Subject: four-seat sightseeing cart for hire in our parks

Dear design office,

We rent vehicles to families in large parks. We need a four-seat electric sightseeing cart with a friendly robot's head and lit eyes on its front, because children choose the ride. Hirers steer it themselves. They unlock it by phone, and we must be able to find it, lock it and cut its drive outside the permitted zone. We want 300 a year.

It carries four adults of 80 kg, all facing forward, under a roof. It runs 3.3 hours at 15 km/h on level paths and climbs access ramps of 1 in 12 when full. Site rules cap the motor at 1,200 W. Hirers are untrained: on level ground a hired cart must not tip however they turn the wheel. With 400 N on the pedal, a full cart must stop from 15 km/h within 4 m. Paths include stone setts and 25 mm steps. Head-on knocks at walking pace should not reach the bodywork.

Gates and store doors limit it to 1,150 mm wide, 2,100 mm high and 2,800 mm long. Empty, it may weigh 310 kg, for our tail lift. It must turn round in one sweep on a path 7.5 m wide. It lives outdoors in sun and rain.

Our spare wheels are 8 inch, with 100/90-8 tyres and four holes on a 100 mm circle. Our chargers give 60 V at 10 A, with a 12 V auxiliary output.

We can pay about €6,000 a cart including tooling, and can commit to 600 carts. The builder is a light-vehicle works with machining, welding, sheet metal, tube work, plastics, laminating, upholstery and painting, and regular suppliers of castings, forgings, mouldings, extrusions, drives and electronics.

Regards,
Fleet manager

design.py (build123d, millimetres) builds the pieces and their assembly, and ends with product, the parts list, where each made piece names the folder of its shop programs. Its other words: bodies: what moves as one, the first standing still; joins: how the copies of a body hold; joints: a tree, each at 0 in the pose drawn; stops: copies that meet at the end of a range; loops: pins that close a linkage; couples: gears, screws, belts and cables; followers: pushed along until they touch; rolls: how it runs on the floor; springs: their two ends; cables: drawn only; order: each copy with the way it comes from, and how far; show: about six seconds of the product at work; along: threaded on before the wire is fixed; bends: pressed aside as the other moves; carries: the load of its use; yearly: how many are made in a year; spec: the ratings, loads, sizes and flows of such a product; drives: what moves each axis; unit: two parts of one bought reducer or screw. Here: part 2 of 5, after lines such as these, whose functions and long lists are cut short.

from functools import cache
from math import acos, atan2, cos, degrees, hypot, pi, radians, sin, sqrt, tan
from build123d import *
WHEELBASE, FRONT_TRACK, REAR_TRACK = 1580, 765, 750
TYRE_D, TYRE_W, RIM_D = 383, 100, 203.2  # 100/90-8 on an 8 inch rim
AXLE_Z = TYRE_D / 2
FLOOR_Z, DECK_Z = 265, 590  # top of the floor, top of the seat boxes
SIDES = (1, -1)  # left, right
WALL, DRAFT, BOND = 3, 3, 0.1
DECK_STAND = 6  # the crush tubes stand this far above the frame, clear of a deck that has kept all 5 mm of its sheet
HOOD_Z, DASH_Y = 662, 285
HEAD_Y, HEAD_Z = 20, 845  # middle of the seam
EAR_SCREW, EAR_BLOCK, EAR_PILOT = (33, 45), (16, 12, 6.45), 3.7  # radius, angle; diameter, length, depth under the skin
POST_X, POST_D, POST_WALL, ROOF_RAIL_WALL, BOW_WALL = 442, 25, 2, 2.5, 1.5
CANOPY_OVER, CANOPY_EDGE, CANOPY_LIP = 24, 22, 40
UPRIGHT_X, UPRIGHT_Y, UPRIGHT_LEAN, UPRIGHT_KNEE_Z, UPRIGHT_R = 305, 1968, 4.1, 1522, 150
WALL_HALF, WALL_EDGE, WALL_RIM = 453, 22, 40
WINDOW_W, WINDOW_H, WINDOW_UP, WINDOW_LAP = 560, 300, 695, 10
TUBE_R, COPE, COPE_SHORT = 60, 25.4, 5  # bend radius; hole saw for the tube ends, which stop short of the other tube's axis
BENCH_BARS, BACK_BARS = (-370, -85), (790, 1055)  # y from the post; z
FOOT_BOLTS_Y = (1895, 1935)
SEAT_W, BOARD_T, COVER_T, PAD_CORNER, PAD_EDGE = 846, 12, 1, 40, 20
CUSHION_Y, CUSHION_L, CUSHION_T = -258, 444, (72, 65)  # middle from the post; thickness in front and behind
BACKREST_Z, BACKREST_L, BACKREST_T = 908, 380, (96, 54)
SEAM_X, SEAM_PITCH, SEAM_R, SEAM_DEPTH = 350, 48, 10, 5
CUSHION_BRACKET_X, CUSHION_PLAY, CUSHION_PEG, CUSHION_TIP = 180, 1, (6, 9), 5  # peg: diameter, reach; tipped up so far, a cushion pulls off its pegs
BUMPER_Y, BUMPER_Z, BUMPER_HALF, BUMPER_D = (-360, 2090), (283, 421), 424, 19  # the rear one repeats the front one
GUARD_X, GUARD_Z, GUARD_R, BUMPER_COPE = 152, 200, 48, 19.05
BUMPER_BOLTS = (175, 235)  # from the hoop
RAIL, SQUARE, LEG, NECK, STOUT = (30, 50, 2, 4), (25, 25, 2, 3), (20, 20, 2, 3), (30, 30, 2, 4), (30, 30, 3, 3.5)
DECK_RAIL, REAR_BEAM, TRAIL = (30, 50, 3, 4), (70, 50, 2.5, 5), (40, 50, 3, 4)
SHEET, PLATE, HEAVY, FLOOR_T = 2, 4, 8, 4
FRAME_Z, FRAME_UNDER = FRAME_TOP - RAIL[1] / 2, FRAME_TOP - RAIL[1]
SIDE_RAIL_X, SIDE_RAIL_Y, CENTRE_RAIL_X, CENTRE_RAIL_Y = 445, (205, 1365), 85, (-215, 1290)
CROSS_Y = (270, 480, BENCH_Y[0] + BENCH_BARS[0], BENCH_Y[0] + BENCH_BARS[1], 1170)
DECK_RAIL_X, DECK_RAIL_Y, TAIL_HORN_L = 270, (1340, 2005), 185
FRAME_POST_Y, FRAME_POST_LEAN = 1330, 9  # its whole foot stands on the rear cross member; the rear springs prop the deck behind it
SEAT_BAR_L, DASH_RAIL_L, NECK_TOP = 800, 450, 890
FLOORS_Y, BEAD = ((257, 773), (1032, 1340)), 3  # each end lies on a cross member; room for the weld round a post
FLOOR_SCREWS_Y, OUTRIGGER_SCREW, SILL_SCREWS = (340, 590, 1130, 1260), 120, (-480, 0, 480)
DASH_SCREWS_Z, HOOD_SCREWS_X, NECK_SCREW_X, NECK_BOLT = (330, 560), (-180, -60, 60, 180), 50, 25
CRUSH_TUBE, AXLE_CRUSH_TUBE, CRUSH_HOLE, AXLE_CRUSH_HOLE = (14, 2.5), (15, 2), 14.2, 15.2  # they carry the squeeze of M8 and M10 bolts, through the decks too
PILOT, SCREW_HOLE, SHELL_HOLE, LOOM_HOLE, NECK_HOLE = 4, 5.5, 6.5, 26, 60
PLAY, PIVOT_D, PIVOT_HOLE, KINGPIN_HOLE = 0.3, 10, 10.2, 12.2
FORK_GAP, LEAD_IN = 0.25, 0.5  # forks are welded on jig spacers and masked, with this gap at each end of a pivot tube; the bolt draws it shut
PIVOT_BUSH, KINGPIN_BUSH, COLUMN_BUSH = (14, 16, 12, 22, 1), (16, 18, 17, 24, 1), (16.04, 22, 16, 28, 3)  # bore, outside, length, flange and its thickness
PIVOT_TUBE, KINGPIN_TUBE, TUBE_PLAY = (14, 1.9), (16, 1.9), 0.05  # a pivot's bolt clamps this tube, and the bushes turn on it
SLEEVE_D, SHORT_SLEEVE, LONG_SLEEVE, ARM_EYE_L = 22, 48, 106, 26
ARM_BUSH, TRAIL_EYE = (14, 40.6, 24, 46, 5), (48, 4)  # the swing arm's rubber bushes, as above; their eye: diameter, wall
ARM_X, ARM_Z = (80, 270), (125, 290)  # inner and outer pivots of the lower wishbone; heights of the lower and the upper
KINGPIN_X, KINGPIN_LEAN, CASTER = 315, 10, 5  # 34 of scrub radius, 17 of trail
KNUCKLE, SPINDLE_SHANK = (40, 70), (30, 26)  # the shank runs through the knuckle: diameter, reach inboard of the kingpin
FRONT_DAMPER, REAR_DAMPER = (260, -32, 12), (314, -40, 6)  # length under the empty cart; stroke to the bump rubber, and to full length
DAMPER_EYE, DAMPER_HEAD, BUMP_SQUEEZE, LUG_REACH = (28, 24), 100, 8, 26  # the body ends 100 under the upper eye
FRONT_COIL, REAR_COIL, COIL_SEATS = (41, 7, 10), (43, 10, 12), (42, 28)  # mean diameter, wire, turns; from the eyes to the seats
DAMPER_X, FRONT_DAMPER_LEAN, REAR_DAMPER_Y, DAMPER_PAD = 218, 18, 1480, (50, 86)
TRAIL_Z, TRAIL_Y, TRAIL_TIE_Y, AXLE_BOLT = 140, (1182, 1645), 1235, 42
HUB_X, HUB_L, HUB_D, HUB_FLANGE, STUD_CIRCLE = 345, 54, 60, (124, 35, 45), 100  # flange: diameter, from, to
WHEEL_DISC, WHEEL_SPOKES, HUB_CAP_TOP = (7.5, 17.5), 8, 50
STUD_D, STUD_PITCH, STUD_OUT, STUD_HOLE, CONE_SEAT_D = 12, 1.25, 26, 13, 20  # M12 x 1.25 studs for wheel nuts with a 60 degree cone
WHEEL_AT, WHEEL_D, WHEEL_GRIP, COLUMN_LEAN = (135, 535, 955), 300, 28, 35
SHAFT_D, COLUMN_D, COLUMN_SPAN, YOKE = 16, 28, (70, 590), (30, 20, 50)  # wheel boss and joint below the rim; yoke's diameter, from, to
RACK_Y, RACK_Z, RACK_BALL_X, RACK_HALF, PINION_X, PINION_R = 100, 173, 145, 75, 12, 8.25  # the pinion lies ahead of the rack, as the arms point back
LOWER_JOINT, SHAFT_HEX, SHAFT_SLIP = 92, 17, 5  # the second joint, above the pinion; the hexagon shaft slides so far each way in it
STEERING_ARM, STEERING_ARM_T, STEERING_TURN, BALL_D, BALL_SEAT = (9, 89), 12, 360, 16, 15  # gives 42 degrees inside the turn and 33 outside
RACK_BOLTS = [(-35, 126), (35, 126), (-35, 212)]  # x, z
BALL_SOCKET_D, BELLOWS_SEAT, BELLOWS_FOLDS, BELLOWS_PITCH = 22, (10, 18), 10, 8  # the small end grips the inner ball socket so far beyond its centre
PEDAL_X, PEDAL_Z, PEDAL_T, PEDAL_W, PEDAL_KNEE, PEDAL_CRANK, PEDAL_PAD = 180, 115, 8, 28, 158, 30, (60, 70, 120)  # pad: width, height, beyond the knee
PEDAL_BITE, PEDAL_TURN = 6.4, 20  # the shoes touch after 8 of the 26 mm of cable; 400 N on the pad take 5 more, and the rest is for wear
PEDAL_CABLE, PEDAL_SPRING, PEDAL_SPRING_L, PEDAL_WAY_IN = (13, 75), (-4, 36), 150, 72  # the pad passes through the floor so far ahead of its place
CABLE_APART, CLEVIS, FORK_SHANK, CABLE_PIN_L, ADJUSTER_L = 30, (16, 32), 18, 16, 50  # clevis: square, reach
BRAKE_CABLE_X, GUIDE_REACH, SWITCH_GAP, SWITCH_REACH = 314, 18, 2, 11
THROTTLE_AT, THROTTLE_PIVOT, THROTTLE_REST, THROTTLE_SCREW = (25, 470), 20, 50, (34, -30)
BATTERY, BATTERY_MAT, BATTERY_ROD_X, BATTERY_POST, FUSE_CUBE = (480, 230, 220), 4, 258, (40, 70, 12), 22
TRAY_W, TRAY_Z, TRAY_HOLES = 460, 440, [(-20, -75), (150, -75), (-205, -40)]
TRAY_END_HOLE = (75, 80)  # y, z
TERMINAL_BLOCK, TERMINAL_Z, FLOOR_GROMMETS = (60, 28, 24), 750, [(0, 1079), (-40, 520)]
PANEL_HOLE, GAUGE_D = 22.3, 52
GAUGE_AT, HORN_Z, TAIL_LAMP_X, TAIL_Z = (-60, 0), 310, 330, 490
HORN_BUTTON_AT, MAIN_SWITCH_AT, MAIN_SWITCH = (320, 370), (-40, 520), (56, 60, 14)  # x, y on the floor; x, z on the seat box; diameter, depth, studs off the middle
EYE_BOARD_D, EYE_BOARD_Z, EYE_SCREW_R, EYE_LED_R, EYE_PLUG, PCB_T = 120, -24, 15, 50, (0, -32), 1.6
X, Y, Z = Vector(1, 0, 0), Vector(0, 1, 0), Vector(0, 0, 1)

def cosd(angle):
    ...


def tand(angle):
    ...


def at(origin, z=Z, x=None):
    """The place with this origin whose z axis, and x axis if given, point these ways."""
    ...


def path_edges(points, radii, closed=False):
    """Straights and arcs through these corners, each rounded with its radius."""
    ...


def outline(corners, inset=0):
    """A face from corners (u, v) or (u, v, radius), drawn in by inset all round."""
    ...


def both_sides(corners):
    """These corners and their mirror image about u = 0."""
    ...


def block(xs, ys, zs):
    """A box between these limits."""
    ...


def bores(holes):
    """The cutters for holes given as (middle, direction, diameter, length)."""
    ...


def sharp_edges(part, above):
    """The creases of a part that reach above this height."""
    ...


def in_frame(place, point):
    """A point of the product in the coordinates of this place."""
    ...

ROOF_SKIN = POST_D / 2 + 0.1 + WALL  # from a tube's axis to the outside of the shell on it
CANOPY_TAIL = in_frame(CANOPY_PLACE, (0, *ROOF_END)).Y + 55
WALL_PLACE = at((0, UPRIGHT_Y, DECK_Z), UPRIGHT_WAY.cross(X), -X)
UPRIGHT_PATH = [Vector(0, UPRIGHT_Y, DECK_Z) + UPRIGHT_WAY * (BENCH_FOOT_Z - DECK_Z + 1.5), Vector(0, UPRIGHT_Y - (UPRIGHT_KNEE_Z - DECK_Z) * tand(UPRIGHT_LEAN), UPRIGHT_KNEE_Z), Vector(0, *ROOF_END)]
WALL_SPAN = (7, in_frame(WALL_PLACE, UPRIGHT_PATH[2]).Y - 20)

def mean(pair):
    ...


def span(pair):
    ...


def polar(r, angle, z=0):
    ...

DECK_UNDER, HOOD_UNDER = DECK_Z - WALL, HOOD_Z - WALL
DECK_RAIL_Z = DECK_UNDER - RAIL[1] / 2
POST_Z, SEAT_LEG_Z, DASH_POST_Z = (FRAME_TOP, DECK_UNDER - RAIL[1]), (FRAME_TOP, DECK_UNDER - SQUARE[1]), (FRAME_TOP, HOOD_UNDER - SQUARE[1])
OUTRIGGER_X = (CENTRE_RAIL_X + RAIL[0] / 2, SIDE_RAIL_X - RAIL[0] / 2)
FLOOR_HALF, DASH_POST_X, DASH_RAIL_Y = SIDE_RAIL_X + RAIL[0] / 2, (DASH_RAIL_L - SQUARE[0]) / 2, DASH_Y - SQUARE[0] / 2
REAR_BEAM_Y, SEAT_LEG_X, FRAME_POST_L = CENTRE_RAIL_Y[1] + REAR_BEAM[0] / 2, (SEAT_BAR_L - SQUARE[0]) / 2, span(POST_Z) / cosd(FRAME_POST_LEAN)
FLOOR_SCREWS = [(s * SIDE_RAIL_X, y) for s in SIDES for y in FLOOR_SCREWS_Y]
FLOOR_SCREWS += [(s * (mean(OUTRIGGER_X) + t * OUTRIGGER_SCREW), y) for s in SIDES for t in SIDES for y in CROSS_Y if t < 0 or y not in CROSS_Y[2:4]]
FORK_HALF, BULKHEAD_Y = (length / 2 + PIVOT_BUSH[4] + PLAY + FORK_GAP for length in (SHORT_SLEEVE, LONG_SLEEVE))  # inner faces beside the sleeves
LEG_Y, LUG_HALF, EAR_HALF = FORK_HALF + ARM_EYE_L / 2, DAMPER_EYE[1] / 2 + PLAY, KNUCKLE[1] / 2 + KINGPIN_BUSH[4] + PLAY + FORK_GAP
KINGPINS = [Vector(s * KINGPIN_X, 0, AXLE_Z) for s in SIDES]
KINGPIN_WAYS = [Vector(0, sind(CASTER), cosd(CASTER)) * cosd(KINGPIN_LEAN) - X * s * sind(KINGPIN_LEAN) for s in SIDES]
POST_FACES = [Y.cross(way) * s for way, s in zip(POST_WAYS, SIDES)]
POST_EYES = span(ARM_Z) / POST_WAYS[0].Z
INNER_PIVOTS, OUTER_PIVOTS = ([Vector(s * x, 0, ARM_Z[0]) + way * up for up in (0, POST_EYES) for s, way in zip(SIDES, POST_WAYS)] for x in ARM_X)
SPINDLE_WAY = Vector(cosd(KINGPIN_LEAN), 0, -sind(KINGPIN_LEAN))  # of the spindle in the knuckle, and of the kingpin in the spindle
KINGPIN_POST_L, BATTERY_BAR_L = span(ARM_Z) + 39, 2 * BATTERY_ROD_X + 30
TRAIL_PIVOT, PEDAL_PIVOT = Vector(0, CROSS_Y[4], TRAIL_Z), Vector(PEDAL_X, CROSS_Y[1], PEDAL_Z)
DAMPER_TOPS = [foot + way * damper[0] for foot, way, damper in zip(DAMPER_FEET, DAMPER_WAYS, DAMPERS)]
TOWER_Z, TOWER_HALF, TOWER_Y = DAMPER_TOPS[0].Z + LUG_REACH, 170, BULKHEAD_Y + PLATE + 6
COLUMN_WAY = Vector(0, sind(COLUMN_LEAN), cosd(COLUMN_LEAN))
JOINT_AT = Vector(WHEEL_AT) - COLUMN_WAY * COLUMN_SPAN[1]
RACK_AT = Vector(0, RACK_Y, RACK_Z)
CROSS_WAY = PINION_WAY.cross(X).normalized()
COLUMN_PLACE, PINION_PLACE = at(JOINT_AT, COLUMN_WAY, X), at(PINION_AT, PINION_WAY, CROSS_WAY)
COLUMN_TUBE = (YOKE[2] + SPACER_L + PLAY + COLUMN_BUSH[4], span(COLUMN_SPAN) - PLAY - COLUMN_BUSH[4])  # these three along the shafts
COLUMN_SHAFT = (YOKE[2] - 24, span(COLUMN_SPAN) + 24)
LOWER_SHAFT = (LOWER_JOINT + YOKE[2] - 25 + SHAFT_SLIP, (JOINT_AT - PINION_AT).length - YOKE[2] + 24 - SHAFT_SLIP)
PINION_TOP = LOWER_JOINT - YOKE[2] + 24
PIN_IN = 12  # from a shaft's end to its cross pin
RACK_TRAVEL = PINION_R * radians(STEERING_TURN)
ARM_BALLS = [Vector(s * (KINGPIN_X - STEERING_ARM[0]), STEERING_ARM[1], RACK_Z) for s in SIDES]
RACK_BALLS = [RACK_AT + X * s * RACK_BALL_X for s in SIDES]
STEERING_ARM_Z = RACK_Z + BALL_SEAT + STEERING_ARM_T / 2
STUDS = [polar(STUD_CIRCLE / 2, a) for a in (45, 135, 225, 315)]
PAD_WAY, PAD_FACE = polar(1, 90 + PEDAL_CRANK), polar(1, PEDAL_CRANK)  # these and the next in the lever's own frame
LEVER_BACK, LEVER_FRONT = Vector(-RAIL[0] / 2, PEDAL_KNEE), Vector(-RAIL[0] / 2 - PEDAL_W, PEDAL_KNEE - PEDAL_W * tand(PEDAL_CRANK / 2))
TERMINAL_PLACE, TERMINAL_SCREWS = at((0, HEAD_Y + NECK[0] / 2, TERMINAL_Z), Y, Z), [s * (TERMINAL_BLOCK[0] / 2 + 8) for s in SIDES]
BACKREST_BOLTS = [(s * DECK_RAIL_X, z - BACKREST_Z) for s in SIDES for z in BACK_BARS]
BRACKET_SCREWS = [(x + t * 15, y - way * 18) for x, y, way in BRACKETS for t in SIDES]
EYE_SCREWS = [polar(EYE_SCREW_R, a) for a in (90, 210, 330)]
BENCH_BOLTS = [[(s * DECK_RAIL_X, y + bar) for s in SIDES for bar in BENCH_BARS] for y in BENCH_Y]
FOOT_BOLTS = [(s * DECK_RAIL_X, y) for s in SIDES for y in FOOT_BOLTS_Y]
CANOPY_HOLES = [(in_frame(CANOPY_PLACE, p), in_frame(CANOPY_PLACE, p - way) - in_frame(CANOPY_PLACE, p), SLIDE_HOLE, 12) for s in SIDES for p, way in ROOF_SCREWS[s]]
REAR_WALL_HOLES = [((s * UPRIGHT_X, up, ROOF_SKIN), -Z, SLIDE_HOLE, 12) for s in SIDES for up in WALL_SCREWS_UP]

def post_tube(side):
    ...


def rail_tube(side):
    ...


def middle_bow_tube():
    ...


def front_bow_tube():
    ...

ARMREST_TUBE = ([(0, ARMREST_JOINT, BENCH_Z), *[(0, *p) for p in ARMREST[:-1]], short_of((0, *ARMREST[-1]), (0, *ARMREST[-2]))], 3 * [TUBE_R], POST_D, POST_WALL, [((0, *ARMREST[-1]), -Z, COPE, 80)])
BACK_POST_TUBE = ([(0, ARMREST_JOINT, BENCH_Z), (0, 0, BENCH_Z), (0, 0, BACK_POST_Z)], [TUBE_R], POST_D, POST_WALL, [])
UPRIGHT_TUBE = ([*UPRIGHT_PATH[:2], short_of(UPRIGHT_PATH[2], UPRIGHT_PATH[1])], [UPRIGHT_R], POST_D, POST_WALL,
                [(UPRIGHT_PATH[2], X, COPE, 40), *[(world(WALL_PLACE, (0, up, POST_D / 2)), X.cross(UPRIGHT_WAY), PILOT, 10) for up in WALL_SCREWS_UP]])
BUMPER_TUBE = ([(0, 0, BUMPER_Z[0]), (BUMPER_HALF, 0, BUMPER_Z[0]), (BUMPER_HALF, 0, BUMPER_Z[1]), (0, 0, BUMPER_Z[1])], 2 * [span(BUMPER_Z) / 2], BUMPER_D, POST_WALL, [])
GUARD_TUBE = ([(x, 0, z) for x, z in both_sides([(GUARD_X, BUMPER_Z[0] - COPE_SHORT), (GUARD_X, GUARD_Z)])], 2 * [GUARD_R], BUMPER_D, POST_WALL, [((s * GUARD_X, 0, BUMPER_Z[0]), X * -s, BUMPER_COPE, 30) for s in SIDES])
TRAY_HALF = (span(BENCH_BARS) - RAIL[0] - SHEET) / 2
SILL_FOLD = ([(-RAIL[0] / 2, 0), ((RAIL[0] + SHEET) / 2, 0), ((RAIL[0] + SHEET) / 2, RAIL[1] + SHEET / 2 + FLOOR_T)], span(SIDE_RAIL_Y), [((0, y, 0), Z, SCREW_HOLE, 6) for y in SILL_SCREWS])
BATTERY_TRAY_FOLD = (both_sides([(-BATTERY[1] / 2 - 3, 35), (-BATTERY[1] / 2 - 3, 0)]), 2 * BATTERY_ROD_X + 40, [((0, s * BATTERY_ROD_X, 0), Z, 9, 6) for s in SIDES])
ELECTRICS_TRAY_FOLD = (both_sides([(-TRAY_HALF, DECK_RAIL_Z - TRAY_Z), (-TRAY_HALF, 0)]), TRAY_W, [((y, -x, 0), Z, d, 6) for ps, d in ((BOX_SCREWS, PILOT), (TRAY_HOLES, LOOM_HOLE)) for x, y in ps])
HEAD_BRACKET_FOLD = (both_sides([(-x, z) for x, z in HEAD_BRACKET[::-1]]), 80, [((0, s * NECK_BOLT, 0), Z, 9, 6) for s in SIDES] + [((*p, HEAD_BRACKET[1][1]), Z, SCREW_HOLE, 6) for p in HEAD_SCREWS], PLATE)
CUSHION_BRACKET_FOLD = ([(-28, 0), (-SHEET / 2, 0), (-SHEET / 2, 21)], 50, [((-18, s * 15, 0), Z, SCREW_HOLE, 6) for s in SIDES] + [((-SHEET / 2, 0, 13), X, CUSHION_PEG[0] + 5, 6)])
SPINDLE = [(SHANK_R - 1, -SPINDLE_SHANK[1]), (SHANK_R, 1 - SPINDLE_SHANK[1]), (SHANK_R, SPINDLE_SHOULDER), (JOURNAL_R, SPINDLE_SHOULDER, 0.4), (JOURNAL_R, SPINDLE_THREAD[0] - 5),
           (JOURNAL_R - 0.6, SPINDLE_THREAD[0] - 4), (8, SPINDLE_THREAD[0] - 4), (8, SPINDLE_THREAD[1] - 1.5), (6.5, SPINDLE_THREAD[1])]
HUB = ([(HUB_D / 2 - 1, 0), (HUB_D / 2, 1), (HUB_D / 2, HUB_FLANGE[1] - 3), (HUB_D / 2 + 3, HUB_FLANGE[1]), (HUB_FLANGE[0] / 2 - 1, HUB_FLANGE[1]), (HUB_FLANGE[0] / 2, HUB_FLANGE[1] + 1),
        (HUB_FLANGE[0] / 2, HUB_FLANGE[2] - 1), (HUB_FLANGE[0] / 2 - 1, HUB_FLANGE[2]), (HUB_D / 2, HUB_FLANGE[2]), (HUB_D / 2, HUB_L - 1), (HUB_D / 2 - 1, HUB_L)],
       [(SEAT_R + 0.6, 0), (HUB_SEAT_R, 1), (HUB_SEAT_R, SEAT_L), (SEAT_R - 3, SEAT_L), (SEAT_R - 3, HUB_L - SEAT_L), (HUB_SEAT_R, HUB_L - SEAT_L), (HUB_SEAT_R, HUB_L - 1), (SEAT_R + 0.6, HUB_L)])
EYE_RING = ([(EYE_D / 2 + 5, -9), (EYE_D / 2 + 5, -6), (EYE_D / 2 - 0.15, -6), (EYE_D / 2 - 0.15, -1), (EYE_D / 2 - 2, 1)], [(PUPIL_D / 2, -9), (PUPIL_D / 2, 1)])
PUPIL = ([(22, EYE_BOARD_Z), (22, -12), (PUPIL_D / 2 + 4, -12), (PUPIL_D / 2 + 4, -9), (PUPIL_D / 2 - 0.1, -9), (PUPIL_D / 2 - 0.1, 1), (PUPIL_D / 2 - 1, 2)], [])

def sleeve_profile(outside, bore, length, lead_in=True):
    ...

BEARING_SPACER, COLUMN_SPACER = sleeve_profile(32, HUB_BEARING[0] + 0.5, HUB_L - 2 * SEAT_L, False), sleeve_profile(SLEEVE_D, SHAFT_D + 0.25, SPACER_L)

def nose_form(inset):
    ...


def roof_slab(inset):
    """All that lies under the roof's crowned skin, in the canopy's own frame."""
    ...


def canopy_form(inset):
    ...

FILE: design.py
def make_canopy():
    with BuildPart() as canopy:
        add(canopy_form(0))
        split(bisect_by=Plane.XZ.offset(-CANOPY_TAIL))
        add(canopy_form(WALL), mode=Mode.SUBTRACT)
        add(roof_slab(CANOPY_LIP), mode=Mode.SUBTRACT)
        add(bores(CANOPY_HOLES), mode=Mode.SUBTRACT)
    return canopy.part


def wall_profile(inset):
    """The rear wall from the side, in its own frame: y up the uprights, z backward from their axes."""
    knee, top = (in_frame(WALL_PLACE, p) for p in UPRIGHT_PATH[1:])
    past = top + (top - knee).normalized() * 150
    return Plane.YZ * outline([(-100, 0), (knee.Y, 0, UPRIGHT_R), (past.Y, past.Z), (-100, past.Z)], inset - ROOF_SKIN)


@cache
def rear_wall_form(inset):
    with BuildPart() as wall:
        extrude(wall_profile(inset), amount=2 * WALL_HALF, both=True)
        for s in SIDES:
            split(bisect_by=Plane((s * (WALL_HALF - inset), 0, 0), z_dir=(s, 0, tand(DRAFT))), keep=Keep.BOTTOM)
        fillet([e for e in sharp_edges(wall.part, wall.part.bounding_box().min.Z + 1) if (e @ 0.5).Y > 0], WALL_EDGE - inset)
    return wall.part


def window_outline(grow=0):
    w, h = WINDOW_W / 2, WINDOW_H / 2
    return outline(both_sides([(w, WINDOW_UP - h, 12), (w, WINDOW_UP + h, 12)]), -grow)


def make_rear_wall():
    with BuildPart() as wall:
        add(rear_wall_form(0))
        add(rear_wall_form(WALL), mode=Mode.SUBTRACT)
        add(block((-WHEELBASE, WHEELBASE), WALL_SPAN, (-150, 150)), mode=Mode.INTERSECT)
        extrude(wall_profile(WALL_RIM), amount=2 * WALL_HALF, both=True, mode=Mode.SUBTRACT)
        extrude(window_outline(), amount=POST_D, mode=Mode.SUBTRACT)
        add(bores(REAR_WALL_HOLES), mode=Mode.SUBTRACT)
    return wall.part


# ======== Stock shapes
def box_tube(section, length, holes=()):
    """A length of box section along x, about its middle."""
    w, h, wall, r = section
    with BuildPart() as tube:
        with BuildSketch(Plane.YZ):
            RectangleRounded(w, h, r)
            RectangleRounded(w - 2 * wall, h - 2 * wall, r - wall, mode=Mode.SUBTRACT)
        extrude(amount=length / 2, both=True)
        if holes:
            add(bores(holes), mode=Mode.SUBTRACT)
    return tube.part


def pilots(section, places, side=1):
    """Holes for tapping screws in the upper wall of a box section, or in the lower."""
    return [((x, 0, side * section[1] / 2), Z, PILOT, 8) for x in places]


def bent_tube(corners, radii, d, wall, holes):
    path, first = Wire(path_edges(corners, [0, *radii, 0])), Vector(corners[1]) - Vector(corners[0])
    with BuildPart() as tube:
        with BuildSketch(Plane(at(corners[0], first, first.cross(Vector(corners[2]) - Vector(corners[1])) if radii else Z))):
            Circle(d / 2)
            Circle(d / 2 - wall, mode=Mode.SUBTRACT)
        sweep(path=path)
        if holes:
            add(bores(holes), mode=Mode.SUBTRACT)
    return tube.part


def notched_tube(centres, d, wall, cope):
    """A straight tube along x between two others that lie so far apart."""
    half = centres / 2 - COPE_SHORT
    return bent_tube([(-half, 0, 0), (half, 0, 0)], [], d, wall, [((s * centres / 2, 0, 0), Z, cope, 2 * d) for s in SIDES])


def plate(corners, thickness, holes=(), windows=()):
    """A flat piece about z = 0, with holes (x, y, diameter) and windows (corners)."""
    with BuildPart() as flat:
        with BuildSketch():
            add(outline(corners))
            for x, y, d in holes:
                with Locations((x, y)):
                    Circle(d / 2, mode=Mode.SUBTRACT)
            for window in windows:
                add(outline(window), mode=Mode.SUBTRACT)
        extrude(amount=thickness / 2, both=True)
    return flat.part


def oblong(w, h, r, x=0, y=0):
    return [(x + s * w / 2, y + t * h / 2, r) for s, t in ((-1, -1), (1, -1), (1, 1), (-1, 1))]


def folded(corners, length, holes, thickness=SHEET):
    """Sheet folded along y, with an inside radius of one thickness."""
    path = Wire(path_edges([(x, 0, z) for x, z in corners], [0, *[1.5 * thickness] * (len(corners) - 2), 0]))
    (x0, z0), (x1, z1) = corners[:2]
    with BuildPart() as sheet:
        with BuildSketch(Plane(at((x0, 0, z0), (x1 - x0, 0, z1 - z0), Y))):
            Rectangle(length, thickness)
        sweep(path=path)
        add(bores(holes), mode=Mode.SUBTRACT)
    return sheet.part


def turned(outside, bore=(), holes=()):
    bore = bore or [(0, outside[0][1]), (0, outside[-1][1])]
    with BuildPart() as piece:
        with BuildSketch(Plane.XZ):
            add(outline([*outside, *reversed(bore)]))
        revolve(axis=Axis.Z)
        if holes:
            add(bores(holes), mode=Mode.SUBTRACT)
    return piece.part


def rod(d, z0, z1, centre=(0, 0)):
    """A cylinder along z."""
    return Solid.make_cylinder(d / 2, z1 - z0, Plane(Vector(centre) + Z * z0))


def hexagon(across, z0, z1):
    return Solid.extrude(Face(Wire.make_polygon([polar(across / sqrt(3), a, z0) for a in range(0, 360, 60)])), Z * (z1 - z0))


# ======== Frame
def make_side_rail():
    return box_tube(RAIL, span(SIDE_RAIL_Y), pilots(RAIL, [y - mean(SIDE_RAIL_Y) for y in FLOOR_SCREWS_Y]) + pilots(RAIL, SILL_SCREWS, -1))


def make_centre_rail():
    return box_tube(RAIL, span(CENTRE_RAIL_Y), [((BUMPER_Y[0] + y - mean(CENTRE_RAIL_Y), 0, 0), Y, CRUSH_HOLE, 40) for y in BUMPER_BOLTS])


def make_outrigger():
    return box_tube(RAIL, span(OUTRIGGER_X), pilots(RAIL, (-OUTRIGGER_SCREW, OUTRIGGER_SCREW)))


def make_centre_tie():
    return box_tube(RAIL, 2 * CENTRE_RAIL_X - RAIL[0], [((0, 0, 0), Y, LOOM_HOLE, 40)])


def make_rear_cross_member():
    return box_tube(REAR_BEAM, 2 * OUTRIGGER_X[1], [((0, 0, 0), Y, LOOM_HOLE, 80)])


def make_frame_post():  # the hole vents and drains it
    with BuildPart() as post:
        add(box_tube(DECK_RAIL, FRAME_POST_L + DECK_RAIL[1], [((30 - FRAME_POST_L / 2, DECK_RAIL[0] / 2, 0), Y, PILOT, 8)]))
        for s in SIDES:
            split(bisect_by=Plane(X * s * FRAME_POST_L / 2, z_dir=Vector(1, 0, -tand(FRAME_POST_LEAN)) * s), keep=Keep.BOTTOM)
    return post.part


def make_tail_post():
    return box_tube(RAIL, span(POST_Z))


def make_deck_rail():
    return box_tube(DECK_RAIL, span(DECK_RAIL_Y), [((y - mean(DECK_RAIL_Y), 0, 0), Z, CRUSH_HOLE, 60) for x, y in BENCH_BOLTS[1] + FOOT_BOLTS if x > 0])


def make_deck_tie():
    return box_tube(RAIL, 2 * DECK_RAIL_X - RAIL[0], pilots(RAIL, [0], -1))  # the hole vents and drains it


def make_tail_horn():
    return box_tube(RAIL, TAIL_HORN_L, [((BUMPER_Y[1] - y - DECK_RAIL_Y[1] + TAIL_HORN_L / 2, 0, 0), Y, CRUSH_HOLE, 40) for y in BUMPER_BOLTS])


def make_seat_leg():
    return box_tube(SQUARE, span(SEAT_LEG_Z))


def make_seat_bar():
    return box_tube(SQUARE, SEAT_BAR_L, [((s * DECK_RAIL_X, 0, 0), Z, CRUSH_HOLE, 40) for s in SIDES])


def make_seat_tie():
    return box_tube(SQUARE, span(BENCH_BARS) - SQUARE[0], pilots(SQUARE, [0], -1))  # the hole vents and drains it


def make_dash_post():
    return box_tube(SQUARE, span(DASH_POST_Z), pilots(SQUARE, [z - mean(DASH_POST_Z) for z in DASH_SCREWS_Z]))


def make_dash_rail():
    return box_tube(SQUARE, DASH_RAIL_L, pilots(SQUARE, HOOD_SCREWS_X))


def make_neck():
    ends = (TOWER_Z + HEAVY, NECK_TOP)
    return box_tube(NECK, span(ends), [((HEAD_Z + s * NECK_BOLT - mean(ends), 0, 0), Z, CRUSH_HOLE, 40) for s in SIDES] + pilots(NECK, [TERMINAL_Z + z - mean(ends) for z in TERMINAL_SCREWS]))


def crush_tube(d, wall, length):
    return turned(*[[(r, -length / 2), (r, length / 2)] for r in (d / 2, d / 2 - wall)])


def make_bench_crush_tube():
    return crush_tube(*CRUSH_TUBE, SQUARE[1])


def make_rail_crush_tube():
    return crush_tube(*CRUSH_TUBE, RAIL[0])


def make_seat_crush_tube():
    return crush_tube(*CRUSH_TUBE, SQUARE[1] + DECK_STAND)


def make_deck_crush_tube():
    return crush_tube(*CRUSH_TUBE, DECK_RAIL[1] + DECK_STAND)


def make_axle_crush_tube():
    return crush_tube(*AXLE_CRUSH_TUBE, TRAIL[1])


def make_hood_plate():
    return plate(oblong(2 * NECK_SCREW_X + 30, 76, 10), SHEET, [(s * NECK_SCREW_X, 0, PILOT) for s in SIDES],
                 [both_sides([(NECK[0] / 2 + 0.1, -NECK[0] / 2 - 0.1, 3), (NECK[0] / 2 + 0.1, NECK_HOLE / 2, 3)])])  # the loom passes behind the neck


def make_bulkhead():
    edge = both_sides([(ARM_X[0] + 20, ARM_Z[0] - 22, 18), (115, 200, 60), (115, 320, 60), (TOWER_HALF - 4, 385, 20), (TOWER_HALF - 4, TOWER_Z)])
    holes = [(p.X, p.Z, PIVOT_HOLE) for p in INNER_PIVOTS] + [(*p, 9) for p in RACK_BOLTS] + [(0, HORN_Z, 9), (0, 385, 64)]
    holes += [(top.X, top.Z, 30) for top in DAMPER_TOPS[:2]]  # a socket reaches the damper bolts
    return plate(edge, PLATE, holes, [oblong(RAIL[0] + 0.3, RAIL[1] + 0.3, RAIL[3], s * CENTRE_RAIL_X, FRAME_Z) for s in SIDES])


def make_tower_cap():
    return plate(oblong(2 * TOWER_HALF, 2 * TOWER_Y, 6), HEAVY, [(0, HEAD_Y, 12)])  # the hole drains the neck


def make_damper_lug():
    return plate(both_sides([(22, -LUG_REACH), (11.5, 14, 13.5)]), PLATE, [(0, 0, PIVOT_HOLE)])


def make_damper_pad():
    return plate(oblong(*DAMPER_PAD, 4), PLATE)


def hanging_lug(pivot, *holes):
    drop, half = FRAME_UNDER - pivot.Z, RAIL[0] / 2 + 0.15
    return plate(both_sides([(17, -18, 17), (34, drop + 30, 3), (half, drop + 30), (half, drop)]), HEAVY, [(0, 0, PIVOT_HOLE), *holes])


def make_pivot_lug():
    return hanging_lug(TRAIL_PIVOT)


def make_pedal_lug():  # the link's pin and nut go in through the large hole
    return hanging_lug(PEDAL_PIVOT, (*PEDAL_CABLE, 16))


def make_column_cheek():
    low, rail = JOINT_AT + COLUMN_WAY * (COLUMN_TUBE[0] + 22), DASH_Y - SQUARE[0]
    corners = [(low.Y - 14, low.Z + 8, 5), (low.Y + 10, low.Z - 8, 5), (DASH_Y - 1, low.Z + 42, 5), (DASH_Y - 1, DASH_POST_Z[1]), (rail, DASH_POST_Z[1]), (rail, HOOD_UNDER - 6), (rail - 18, HOOD_UNDER - 6, 5)]
    return plate([(y - low.Y, z - low.Z, *r) for y, z, *r in corners], PLATE)


def make_column_tube():
    r, q, seat, length = COLUMN_D / 2, 10.5, COLUMN_BUSH[1] / 2, span(COLUMN_TUBE)
    return turned([(r, 0), (r, length)], [(seat, 0), (seat, 20), (q, 20.3), (q, length - 20.3), (seat, length - 20), (seat, length)])


def floor_plate(ys, posts, holes=(), windows=()):
    """Each end is notched round a pair of posts, given by their x, their width and the y of their near face."""
    ends = [[(FLOOR_HALF - 0.5, end, 3), *[(x + t * (width / 2 + BEAD), y, 2) for t in SIDES for y in (end, face + s * BEAD)[::t]]] for s, end, (x, width, face) in zip(SIDES, ys, posts)]
    edge = both_sides(ends[0])[::-1] + both_sides(ends[1])
    screws = [(x, y, d) for places, d in ((FLOOR_SCREWS, SCREW_HOLE), (FLOOR_GROMMETS, LOOM_HOLE)) for x, y in places if ys[0] < y < ys[1]]
    edge, holes, *windows = [[(x, y - ys[0], *size) for x, y, *size in points] for points in (edge, [*screws, *holes], *windows)]
    return plate(edge, FLOOR_T, holes, windows)


def make_front_floor():  # the front end of the slot is the brake pedal's last stop
    knee, rise = LEVER_FRONT.rotate(Axis.Z, PEDAL_TURN), FLOOR_Z - PEDAL_Z
    stop = knee.X - (rise - knee.Y) * tand(PEDAL_CRANK + PEDAL_TURN)
    gate, half, wide = LEVER_BACK.X + (PEDAL_KNEE - rise) * tand(PEDAL_CRANK) - PEDAL_WAY_IN, PEDAL_T / 2 + 2, PEDAL_PAD[0] / 2 + 2
    slot = both_sides([(half, stop), (half, gate - 2, 2), (wide, gate - 2, 2), (wide, gate + 9, 2), (half, gate + 9, 2), (half, LEVER_BACK.X + 2)])
    holes = [(THROTTLE_AT[0] + s * THROTTLE_SCREW[0], THROTTLE_AT[1] + THROTTLE_SCREW[1], SCREW_HOLE) for s in SIDES] + [(*HORN_BUTTON_AT, PANEL_HOLE)]
    posts = (DASH_POST_X, SQUARE[0], DASH_Y), (SEAT_LEG_X, SQUARE[0], CROSS_Y[2] - SQUARE[0] / 2)
    return floor_plate(FLOORS_Y[0], posts, holes, [[(PEDAL_X + x, PEDAL_PIVOT.Y + y, *r) for x, y, *r in slot]])


def make_rear_floor():
    return floor_plate(FLOORS_Y[1], ((SEAT_LEG_X, SQUARE[0], CROSS_Y[3] + SQUARE[0] / 2), (DECK_RAIL_X, DECK_RAIL[0] + 2, FRAME_POST_Y - DECK_RAIL[1] / 2 - 1)))


def make_sill():
    return folded(*SILL_FOLD)


def make_battery_tray():
    return folded(*BATTERY_TRAY_FOLD)


def make_electrics_tray():
    return folded(*ELECTRICS_TRAY_FOLD)


def make_tray_end():  # keeps the wheel's spray out; its round corners leave the tray's drains
    height = DECK_RAIL_Z - TRAY_Z + SHEET
    return plate(oblong(2 * TRAY_HALF + SHEET - 0.5, height, 16, 0, height / 2 - SHEET), SHEET, [(*TRAY_END_HOLE, LOOM_HOLE)])


def make_cable_guide():
    return plate(both_sides([(20, -20, 12), (20, GUIDE_REACH)]), SHEET, [(0, 0, LOOM_HOLE)])


def make_head_bracket():
    return folded(*HEAD_BRACKET_FOLD)


def make_battery_mat():
    return plate(oblong(BATTERY[0], BATTERY[1] - 4, 6), BATTERY_MAT)


def make_battery_bar():
    return box_tube(LEG, BATTERY_BAR_L, [((s * BATTERY_ROD_X, 0, 0), Z, 9, 30) for s in SIDES])


# ======== Suspension and steering
def make_wishbone_leg():
    return box_tube(LEG, span(ARM_X) - 12, [((s * span(ARM_X) / 2, 0, 0), Y, SLEEVE_D, 30) for s in SIDES])


def make_long_sleeve():
    return turned(*sleeve_profile(SLEEVE_D, PIVOT_BUSH[1], LONG_SLEEVE))


def make_short_sleeve():
    return turned(*sleeve_profile(SLEEVE_D, PIVOT_BUSH[1], SHORT_SLEEVE))


def pivot_tube_profile(d, wall, fork):
    r, half = (d - TUBE_PLAY) / 2, fork - FORK_GAP
    return [(r - LEAD_IN, -half), (r, LEAD_IN - half), (r, half - LEAD_IN), (r - LEAD_IN, half)], [(d / 2 - wall, -half), (d / 2 - wall, half)]


def make_long_pivot_tube():
    return turned(*pivot_tube_profile(*PIVOT_TUBE, BULKHEAD_Y))


def make_short_pivot_tube():
    return turned(*pivot_tube_profile(*PIVOT_TUBE, FORK_HALF))


def make_kingpin_tube():
    return turned(*pivot_tube_profile(*KINGPIN_TUBE, EAR_HALF))


def make_wishbone_eye():
    return turned(*sleeve_profile(SLEEVE_D, PIVOT_HOLE, ARM_EYE_L))


def make_kingpin_post():
    return box_tube(STOUT, KINGPIN_POST_L, [((s * POST_EYES / 2, 0, 0), Z, SLEEVE_D + 0.2, 40) for s in SIDES])


def make_kingpin_ear():  # its hole lies off the post's middle, which gives the caster
    root, aside = STOUT[0] / 2 - (KINGPINS[0] - OUTER_PIVOTS[0]).dot(POST_FACES[0]), -(EAR_HALF + HEAVY / 2) * KINGPIN_WAYS[0].Y
    return plate([(root, aside - 15), (15, -15, 14), (15, 15, 14), (root, aside + 15)], HEAVY, [(0, 0, KINGPIN_HOLE)])


def make_knuckle():
    with BuildPart() as knuckle:
        Box(KNUCKLE[0], KNUCKLE[0], KNUCKLE[1])
        Hole(KINGPIN_BUSH[1] / 2)
        add(bores([((0, 0, 0), SPINDLE_WAY, SPINDLE_SHANK[0], KNUCKLE[1])]), mode=Mode.SUBTRACT)
    return knuckle.part


def make_spindle():  # welded on both faces of the knuckle; the kingpin passes through its shank
    return turned(SPINDLE, holes=[((0, 0, 0), SPINDLE_WAY, KINGPIN_BUSH[1], KNUCKLE[1])])


def make_steering_arm():
    x, y = -STEERING_ARM[0], STEERING_ARM[1]
    root = KNUCKLE[0] / 2 / cosd(CASTER) + (STEERING_ARM_Z + STEERING_ARM_T / 2 - AXLE_Z) * tand(CASTER)
    return plate([(-17, root), (15, root), (15, 45, 30), (x + 11, y + 18, 14), (x - 17, y + 14, 14)], STEERING_ARM_T, [(x, y, PIVOT_D)])


def make_hub():
    return turned(*HUB, [(p + Z * mean(HUB_FLANGE[1:]), Z, STUD_HOLE, 20) for p in STUDS])


def make_bearing_spacer():
    return turned(*BEARING_SPACER)


def make_spindle_washer():  # thick enough to span the bearing's bore under the nut
    return ring(17, 32, HEAVY)


def make_column_spacer():
    return turned(*COLUMN_SPACER)


def make_trailing_arm():
    middle = mean(TRAIL_Y)
    return box_tube(TRAIL, span(TRAIL_Y), [((TRAIL_PIVOT.Y - middle, 0, 0), Y, TRAIL_EYE[0], 60), *[((WHEELBASE + s * AXLE_BOLT - middle, 0, 0), Z, AXLE_CRUSH_HOLE, 60) for s in SIDES]])


def make_trailing_arm_eye():
    return crush_tube(*TRAIL_EYE, TRAIL[0])


def make_trailing_arm_tie():  # makes one swing arm of the two, which takes the side forces; the hole vents and drains it
    return box_tube(TRAIL, 2 * DECK_RAIL_X - TRAIL[0], pilots(TRAIL, [0], -1))


def make_column_shaft():
    r, length = SHAFT_D / 2, span(COLUMN_SHAFT)
    return turned([(r, 0), (r, length)], holes=[((0, 0, z), X, 6, 20) for z in (PIN_IN, length - PIN_IN)])


def make_lower_shaft():  # pinned at the top, free to slide at the foot
    with BuildPart() as shaft:
        add(hexagon(SHAFT_HEX, 0, span(LOWER_SHAFT)))
        add(bores([((0, 0, span(LOWER_SHAFT) - PIN_IN), Y, 6, 20)]), mode=Mode.SUBTRACT)
    return shaft.part


def make_brake_lever():
    tip, chin = LEVER_BACK + PAD_WAY * (PEDAL_PAD[2] + 25), LEVER_FRONT + PAD_WAY * (PEDAL_PAD[2] - 10)
    x, y = (v + 13 for v in PEDAL_CABLE)
    corners = [(19, -19, 18), (x, y, 11), (LEVER_BACK.X, y, 6), (LEVER_BACK.X, LEVER_BACK.Y, 20), (tip.X, tip.Y), (chin.X, chin.Y, 10), (LEVER_FRONT.X, LEVER_FRONT.Y, 20), (LEVER_FRONT.X, 35, 30), (-14, -19, 18)]
    return plate(corners, PEDAL_T, [(0, 0, SLEEVE_D + 0.2), (*PEDAL_CABLE, 8.3), (*PEDAL_SPRING, 8)])


def make_equaliser():  # shares the pedal's pull between the two cables
    return plate(oblong(2 * CABLE_APART + 24, 24, 11), PEDAL_T, [(x, 0, 8.3) for x in (-CABLE_APART, 0, CABLE_APART)])


def make_pedal_plate():
    return plate(oblong(*PEDAL_PAD[:2], 8), PLATE)


def make_pedal_rubber():
    return plate(oblong(*PEDAL_PAD[:2], 8), PLATE, windows=[oblong(PEDAL_PAD[0] - 16, 5, 2, 0, 13 * k) for k in range(-2, 3)])


def make_spring_anchor():
    reach = CROSS_Y[2] - RAIL[0] / 2 - PEDAL_PIVOT.Y - PEDAL_SPRING[0] - PEDAL_SPRING_L
    rise = FRAME_Z - PEDAL_Z - PEDAL_SPRING[1]
    return plate([(-12, -20, 8), (reach, rise - 19), (reach, rise + 19), (-12, 8, 8)], PEDAL_T, [(0, 0, 8)])


def make_cable_bracket():
    return plate(both_sides([(CABLE_APART + 15, -15, 6), (CABLE_APART + 15, GUIDE_REACH)]), HEAVY, [(s * CABLE_APART, 0, 10.5) for s in SIDES])


def make_switch_tab():
    return plate([(-12, -12, 6), (SWITCH_REACH, -12), (SWITCH_REACH, 12), (-12, 12, 6)], PLATE, [(0, 0, 8.4)])

# ======== Bench frames, roof frame and bumpers
def make_left_post():
    return bent_tube(*post_tube(1))


def make_right_post():
    return bent_tube(*post_tube(-1))


def make_left_roof_rail():
    return bent_tube(*rail_tube(1))


def make_right_roof_rail():
    return bent_tube(*rail_tube(-1))


def make_middle_bow():
    return bent_tube(*middle_bow_tube())


def make_front_bow():
    return bent_tube(*front_bow_tube())


def make_rear_roof_bar():
    return notched_tube(2 * POST_X, POST_D, BOW_WALL, COPE)


def make_rear_upright():
    return bent_tube(*UPRIGHT_TUBE)


def make_window_bar():
    return notched_tube(2 * UPRIGHT_X, POST_D, BOW_WALL, COPE)


def make_upright_foot():
    x, ys = DECK_RAIL_X - UPRIGHT_X, [y - UPRIGHT_Y for y in FOOT_BOLTS_Y]
    return plate([(x - 15, ys[0] - 15, 8), (x + 15, ys[0] - 15, 8), (22, -20, 8), (22, 22, 8), (x - 15, 22, 8)], PLATE, [(0, -0.36, POST_D + 0.6), *[(x, y, 9) for y in ys]])


def make_armrest():
    return bent_tube(*ARMREST_TUBE)


def make_backrest_post():
    return bent_tube(*BACK_POST_TUBE)


def make_bench_bar():
    holes = [hole for s in SIDES for hole in (((s * POST_X, 0, 0), Y, COPE, 40), ((s * DECK_RAIL_X, 0, 0), Z, CRUSH_HOLE, 40), ((s * CUSHION_BRACKET_X, 0, 0), Y, CUSHION_PEG[0] + 0.2, 40))]
    return box_tube(SQUARE, 2 * (POST_X - COPE_SHORT), holes)


def make_bumper_hoop():
    return bent_tube(*BUMPER_TUBE)


def make_bumper_upright():
    return notched_tube(span(BUMPER_Z), BUMPER_D, POST_WALL, BUMPER_COPE)


def make_bumper_guard():
    return bent_tube(*GUARD_TUBE)


def make_bumper_stay():
    end = BUMPER_BOLTS[1] + 18
    corners = [(3, GUARD_Z - 4), (25, GUARD_Z - 4, 10), (70, FRAME_Z - 20, 30), (end, FRAME_Z - 20, 8), (end, FRAME_Z + 20, 8), (32, FRAME_Z + 20, 10), (18, BUMPER_Z[0] + 4, 4), (3, BUMPER_Z[0] + 4)]
    return plate(corners, PLATE, [(0, GUARD_Z, BUMPER_D + 0.2), (0, BUMPER_Z[0], BUMPER_D + 0.2), *[(y, FRAME_Z, 9) for y in BUMPER_BOLTS]])


# ======== Seats
@cache
def pad_form(length, thickness, inset):
    """An upholstered pad on z = 0, with seams across it and along its side bolsters."""
    top = at((0, 0, mean(thickness)), (0, -span(thickness), length))
    count = int((length - 3 * PAD_EDGE) / SEAM_PITCH) + 1
    with BuildPart() as pad:
        extrude(outline(oblong(SEAT_W, length, PAD_CORNER), inset), amount=max(thickness) + 5, taper=2)
        split(bisect_by=Plane(top).offset(-inset), keep=Keep.BOTTOM)
        fillet(sharp_edges(pad.part, 1), PAD_EDGE - inset)
        seams = [((s * SEAM_X, 0, SEAM_R - SEAM_DEPTH - 1), Y, 2 * (SEAM_R + inset), 2 * length) for s in SIDES]
        seams += [((0, (k - (count - 1) / 2) * SEAM_PITCH, SEAM_R - SEAM_DEPTH), X, 2 * (SEAM_R + inset), 2 * SEAM_X) for k in range(count)]
        for seam in bores(seams):
            add(top * seam, mode=Mode.SUBTRACT)
    return pad.part


def pad_foam(length, thickness):
    with BuildPart() as foam:
        add(pad_form(length, thickness, COVER_T))
        split(bisect_by=Plane.XY.offset(BOARD_T))
    return foam.part


def pad_cover(length, thickness):
    with BuildPart() as cover:
        add(pad_form(length, thickness, 0))
        add(pad_form(length, thickness, COVER_T), mode=Mode.SUBTRACT)
    return cover.part


def pad_board(length, holes):
    return plate(oblong(SEAT_W - 3, length - 3, PAD_CORNER - 1.5), BOARD_T, holes)


def make_cushion_foam():
    return pad_foam(CUSHION_L, CUSHION_T)


def make_cushion_cover():
    return pad_cover(CUSHION_L, CUSHION_T)


def make_cushion_board():  # the large holes clear the bench's bolt heads
    return pad_board(CUSHION_L, [(s * DECK_RAIL_X, y - CUSHION_Y, 38) for s in SIDES for y in BENCH_BARS] + [(*p, 3.4) for p in BRACKET_SCREWS])


def make_cushion_bracket():
    return folded(*CUSHION_BRACKET_FOLD)


def make_cushion_peg():
    d, reach = CUSHION_PEG
    return turned([(d / 2, 0), (d / 2, SQUARE[0] + reach)])


def make_backrest_foam():
    return pad_foam(BACKREST_L, BACKREST_T)


def make_backrest_cover():
    return pad_cover(BACKREST_L, BACKREST_T)


def make_backrest_board():
    return pad_board(BACKREST_L, [(*p, 10) for p in BACKREST_BOLTS])


# ======== Panels and eyes
def make_dash_panel():
    column = WHEEL_AT[2] - (WHEEL_AT[1] - DASH_Y - WALL / 2) / tand(COLUMN_LEAN)
    back = Plane.XZ.offset(-DASH_Y)
    with BuildPart() as nose:
        add(nose_form(0))
        split(bisect_by=back)
        split(bisect_by=Plane.XY.offset(FLOOR_Z + 1))
    with BuildPart() as panel:
        with BuildSketch():
            add(back.to_local_coords(nose.faces().sort_by(Axis.Y)[-1]))
            with Locations((WHEEL_AT[0], column)):
                SlotOverall(64, COLUMN_D + 5, rotation=90, mode=Mode.SUBTRACT)
            with Locations(*[(s * DASH_POST_X, z) for s in SIDES for z in DASH_SCREWS_Z]):
                Circle(SHELL_HOLE / 2, mode=Mode.SUBTRACT)
        extrude(amount=WALL / 2, both=True)
    return panel.part


def make_rear_window():
    with BuildPart() as pane:
        extrude(window_outline(WINDOW_LAP), amount=WALL / 2, both=True)
    return pane.part


def make_ear_block():
    return ring(EAR_PILOT, *EAR_BLOCK[:2])


def make_eye_ring():
    return turned(*EYE_RING)


def make_eye_centre():
    return turned(*PUPIL, [(p + Z * EYE_BOARD_Z, Z, 2.3, 24) for p in EYE_SCREWS])


def make_eye_board():
    with BuildPart() as board:
        with BuildSketch():
            Circle(EYE_BOARD_D / 2)
            with Locations(*EYE_SCREWS):
                Circle(1.6, mode=Mode.SUBTRACT)
        extrude(amount=PCB_T)
    return board.part


# ======== Bought: wheels and dampers
def make_tyre():
    r, half, bead = TYRE_D / 2, TYRE_W / 2, RIM_D / 2
    side = [(bead, 32), (bead + 12, 32), (bead + 24, half, 20), (r - 12, half, 26), (r, 20), (r - 5, 19), (r - 5, 15), (r, 14), (r, 3), (r - 5, 2)]
    room = [(bead, 24), (bead + 16, 24), (bead + 28, half - 6, 14), (r - 13, half - 6, 30)]
    with BuildPart() as tyre:
        add(turned(*[[*[(c[0], -c[1], *c[2:]) for c in line], *line[::-1]] for line in (side, room)]))
        add([Rot(0, 0, a + 3 * s) * Pos(r - 1, 0, s * 37) * Rot(0, -s * 20, 0) * Rot(20, 0, 0) * block((-10, 10), (-2.5, 2.5), (-17, 17)) for s in SIDES for a in range(0, 360, 12)], mode=Mode.SUBTRACT)
    return tyre.part


def make_rim():
    bead, (back, face) = RIM_D / 2, WHEEL_DISC
    outside = [(bead + 11, -37), (bead + 11, -32), (bead, -32), (bead, 32), (bead + 11, 32), (bead + 11, 38)]
    inside = [(bead - 4, -37), (bead - 6, face), (68, back), (HUB_D / 2 + 1.1, back), (HUB_D / 2 + 0.1, back + 1), (HUB_D / 2 + 0.1, face + 8), (36, face + 8), (38, face), (62, face), (bead - 8, 32), (bead - 2, 38)]
    with BuildPart() as rim:
        add(turned(outside, inside, [(p + Z * face, Z, STUD_HOLE, 30) for p in STUDS]))
        with Locations(*[p + Z * face for p in STUDS]):
            Cone(STUD_D / 2, CONE_SEAT_D / 2, (CONE_SEAT_D - STUD_D) / 2 / tand(30), align=(Align.CENTER, Align.CENTER, Align.MAX), mode=Mode.SUBTRACT)
        with BuildSketch():
            with PolarLocations(0, WHEEL_SPOKES, 180 / WHEEL_SPOKES):
                add(outline([(54, -9, 5), (89, -25, 5), (94, 0, 60), (89, 25, 5), (54, 9, 5)]))
        extrude(amount=40, mode=Mode.SUBTRACT)
    return rim.part


def make_wheel_stud():  # its knurl is drawn smooth
    r, knurl, flange = STUD_D / 2, STUD_HOLE / 2 + 0.04, span(HUB_FLANGE[1:])
    return turned([(r - 1, -flange - STUD_OUT), (r, 1 - flange - STUD_OUT), (r, 1 - flange), (knurl, 2 - flange), (knurl, 0), (9, 0), (9, 3), (8, 4)])


def make_wheel_nut():
    r = CONE_SEAT_D / 2
    with BuildPart() as nut:
        add([turned([(r - 3, -3 / tand(30)), (r + 0.5, 0.5 / tand(30)), (r + 0.5, 3)]), hexagon(17, 3, 12)])
        Hole(STUD_D / 2)
    return nut.part


def make_hub_cap():
    r, foot = HUB_D / 2 + 0.1, WHEEL_DISC[1] + 1
    return turned([(r, foot), (r, foot + 7), (r + 3, foot + 7), (r - 4, HUB_CAP_TOP, 6), (0, HUB_CAP_TOP)], [(r - 2, foot), (r - 2, foot + 9), (r - 7, HUB_CAP_TOP - 2, 3), (0, HUB_CAP_TOP - 2)])


def damper_eye(z):
    with BuildPart() as eye:
        add(rod(18, z - 22 * bool(z), z + 22 * (not z)))
        with Locations(at((0, 0, z), X)):
            Cylinder(DAMPER_EYE[0] / 2, DAMPER_EYE[1])
            Hole(PIVOT_D / 2 + 0.03)
    return eye.part


def damper_body(length, bump, rebound):
    top = length - DAMPER_HEAD
    with BuildPart() as body:
        add([rod(30, 18, top), rod(50, COIL_SEATS[0] - 6, COIL_SEATS[0]), damper_eye(0)])
        add([rod(24, top - 42 + bump - BUMP_SQUEEZE, top - 28 + rebound), rod(10.1, top - 30, top)], mode=Mode.SUBTRACT)
    return body.part


def damper_rod(length):
    top, seat = length - DAMPER_HEAD, length - COIL_SEATS[1]
    with BuildPart() as piston:
        add([rod(23.9, top - 40, top - 28), rod(10, top - 28, seat), rod(50, seat, seat + 7), damper_eye(length)])
    return piston.part


def bump_rubber(length, bump):
    tip, seat = length - DAMPER_HEAD - bump, length - COIL_SEATS[1]
    return turned([(10, tip), (14, tip + 14), (14, seat)], [(5, tip), (5, seat)])


def coil_spring(length, d, wire, turns):
    seats = (COIL_SEATS[0], length - COIL_SEATS[1])
    coil = Edge.make_helix(span(seats) / turns, span(seats), d / 2, (0, 0, seats[0]))
    with BuildPart() as spring:
        with BuildSketch(Plane(coil @ 0, z_dir=coil % 0)):
            Circle(wire / 2)
        sweep(path=coil, is_frenet=True)
        add(block((-d, d), (-d, d), seats), mode=Mode.INTERSECT)
    return spring.part


def make_damper_body():
    return damper_body(*FRONT_DAMPER)


def make_damper_rod():
    return damper_rod(FRONT_DAMPER[0])


def make_bump_rubber():
    return bump_rubber(*FRONT_DAMPER[:2])


def make_coil_spring():
    return coil_spring(FRONT_DAMPER[0], *FRONT_COIL)


def make_rear_damper_body():
    return damper_body(*REAR_DAMPER)


def make_rear_damper_rod():
    return damper_rod(REAR_DAMPER[0])


def make_rear_bump_rubber():
    return bump_rubber(*REAR_DAMPER[:2])


def make_rear_coil_spring():
    return coil_spring(REAR_DAMPER[0], *REAR_COIL)


# ======== Bought: steering
def make_steering_wheel():
    r, boss = (WHEEL_D - WHEEL_GRIP) / 2, COLUMN_SPAN[0]
    with BuildPart() as wheel:
        with BuildSketch(Plane(at((0, 0, 0), -X, -Y))), Locations((r, 0)):
            Circle(WHEEL_GRIP / 2)
        revolve(axis=Axis.Z)
        add(turned([(15, -boss), (15, 24 - boss), (46, -32, 6), (46, -8, 10), (20, -6)]))
        for angle in (-10, 90, 190):
            start, end = polar(30, angle, -22), polar(r - 2, angle)
            with BuildSketch(Plane(at(start, end - start, Z))):
                RectangleRounded(11, 32, 4)
            extrude(amount=(end - start).length)
        add([rod(SHAFT_D + 0.05, -boss, 25 - boss), *bores([((0, 0, 24 - PIN_IN - boss), X, 6, 40)])], mode=Mode.SUBTRACT)
    return wheel.part


def joint_yoke(end, socket, pin):
    d, root, _ = YOKE
    with BuildPart() as yoke:
        extrude(Plane.YZ * outline([(-6.5, -6.5, 6), (6.5, -6.5, 6), (6.5, root), (-6.5, root)]), amount=d / 2, both=True)
        Box(21, d, 2 * root, mode=Mode.SUBTRACT)
        add(rod(d, root, end))
        add([socket, *bores([((0, 0, 0), X, 8.05, 40), ((0, 0, end - 24 + PIN_IN), pin, 6, 40)])], mode=Mode.SUBTRACT)
    return yoke.part


def make_joint_yoke():
    return joint_yoke(YOKE[2], rod(SHAFT_D + 0.05, YOKE[2] - 25, YOKE[2]), X)


def make_shaft_yoke():
    return joint_yoke(YOKE[2] + SHAFT_SLIP, hexagon(SHAFT_HEX + 0.1, YOKE[2] - 25, YOKE[2] + SHAFT_SLIP), Y)


def make_joint_cross():
    with BuildPart() as cross:
        Box(13, 13, 13)
        add(bores([((0, 0, 0), way, d, length) for way in (X, Y) for d, length in ((8, YOKE[0]), (11, 20.8))]))
    return cross.part


def make_rack_housing():
    boss, foot = Pos(-RACK_AT) * PINION_PLACE, BULKHEAD_Y + PLATE - RACK_Y
    with BuildPart() as housing:
        add(at((0, foot + HEAVY / 2, -RACK_Z), -Y, X) * plate([(-49, 112, 12), (49, 112, 12), (49, 190, 12), (-20, 226, 12), (-49, 226, 12)], HEAVY, [(*p, 9) for p in RACK_BOLTS]))
        add([*bores([((0, 0, 0), X, 32, 2 * RACK_HALF)]), block((-45, 45), (foot + 1, 0), (-10, 10)), boss * rod(32, -26, 38)])
        add([*bores([((0, 0, 0), X, 20.1, 3 * RACK_HALF)]), boss * rod(2 * PINION_R + 2, -12.1, 12.1), boss * rod(14.05, -22, 40)], mode=Mode.SUBTRACT)
    return housing.part


def make_rack():  # its teeth are drawn as a flat
    collar = RACK_HALF + RACK_TRAVEL
    with BuildPart() as rack:
        add(bores([((0, 0, 0), X, 20, 2 * collar), ((0, 0, 0), X, 8, 2 * RACK_BALL_X), *[((s * (collar + 2), 0, 0), X, 24, 4) for s in SIDES]]))
        with Locations(*[at((s * RACK_BALL_X, 0, 0), X) for s in SIDES]):
            Sphere(BALL_D / 2)
        add(at((PINION_X, 0, 0), -CROSS_WAY, X) * block((-RACK_TRAVEL - 16, RACK_TRAVEL + 16), (-10, 10), (7.9, 12)), mode=Mode.SUBTRACT)
    return rack.part


def make_steering_pinion():  # drawn at its pitch circle
    with BuildPart() as pinion:
        add([rod(14, -21, 40), rod(2 * PINION_R, -12, 12), rod(SHAFT_D, 39, PINION_TOP)])
        add(bores([((0, 0, PINION_TOP - PIN_IN), Y, 6, 40)]), mode=Mode.SUBTRACT)
    return pinion.part


def make_rack_bellows():  # covers the rack's end and the inner ball joint
    folds = [(22 if k % 2 else 14, k * BELLOWS_PITCH / 2) for k in range(1, 2 * BELLOWS_FOLDS)]
    line = [(16, -14), (16, 0), *folds, *[(BALL_SOCKET_D / 2, RACK_BALL_X - RACK_HALF + z) for z in BELLOWS_SEAT]]
    return turned([(r + 2, z) for r, z in line], line)


def make_tie_rod():
    length = (ARM_BALLS[0] - RACK_BALLS[0]).length
    with BuildPart() as tie:
        add([rod(BALL_SOCKET_D, -4, 18), rod(12, 18, length), hexagon(17, length - 52, length - 44), rod(16, length - 44, length), at((0, 0, length), X) * rod(24, -11, 4)])
        add(block((4, 20), (-20, 20), (length - 14, length + 20)), mode=Mode.SUBTRACT)
        with Locations(Location(), at((0, 0, length), X)):
            Sphere(BALL_D / 2 + 0.05, mode=Mode.SUBTRACT)
    return tie.part


def make_ball_stud():  # a spanner holds it by its hexagon, and its plain shank fits the arm's reamed hole
    with BuildPart() as stud:
        Sphere(BALL_D / 2)
        add([rod(9, 0, BALL_SEAT), hexagon(14, BALL_SEAT - 5, BALL_SEAT), rod(PIVOT_D - 0.02, BALL_SEAT, BALL_SEAT + 10), rod(PIVOT_D, BALL_SEAT + 10, BALL_SEAT + 26)])
    return stud.part


# ======== Bought: drive axle, motor and brakes
def gear(module, teeth, z0, z1, phase):
    """Involute teeth, the first at the angle phase; drawn straight for helical."""
    pitch = module * teeth / 2
    base, root, tip = pitch * cosd(20), pitch - 1.25 * module, pitch + module
    radii = [max(base, root + 0.1), pitch, tip]
    halves = [degrees((pi / 2 - 0.08) / teeth + tand(20) - radians(20) - tan(acos(base / r)) + acos(base / r)) for r in radii]
    edges = []
    for k in range(teeth):
        a = phase + 360 * k / teeth
        up, down = ([polar(r, a + s * h, z0) for r, h in zip(radii, halves)] for s in (-1, 1))
        after = a + 360 / teeth - halves[0]
        edges += [Edge.make_three_point_arc(*up), Edge.make_line(up[2], down[2]), Edge.make_three_point_arc(*down[::-1])]
        edges += Wire.make_polygon([down[0], polar(root, a + halves[0], z0), polar(root, after, z0), polar(radii[0], after, z0)], close=False).edges()
    return Solid.extrude(Face(Wire(edges)), Z * (z1 - z0))
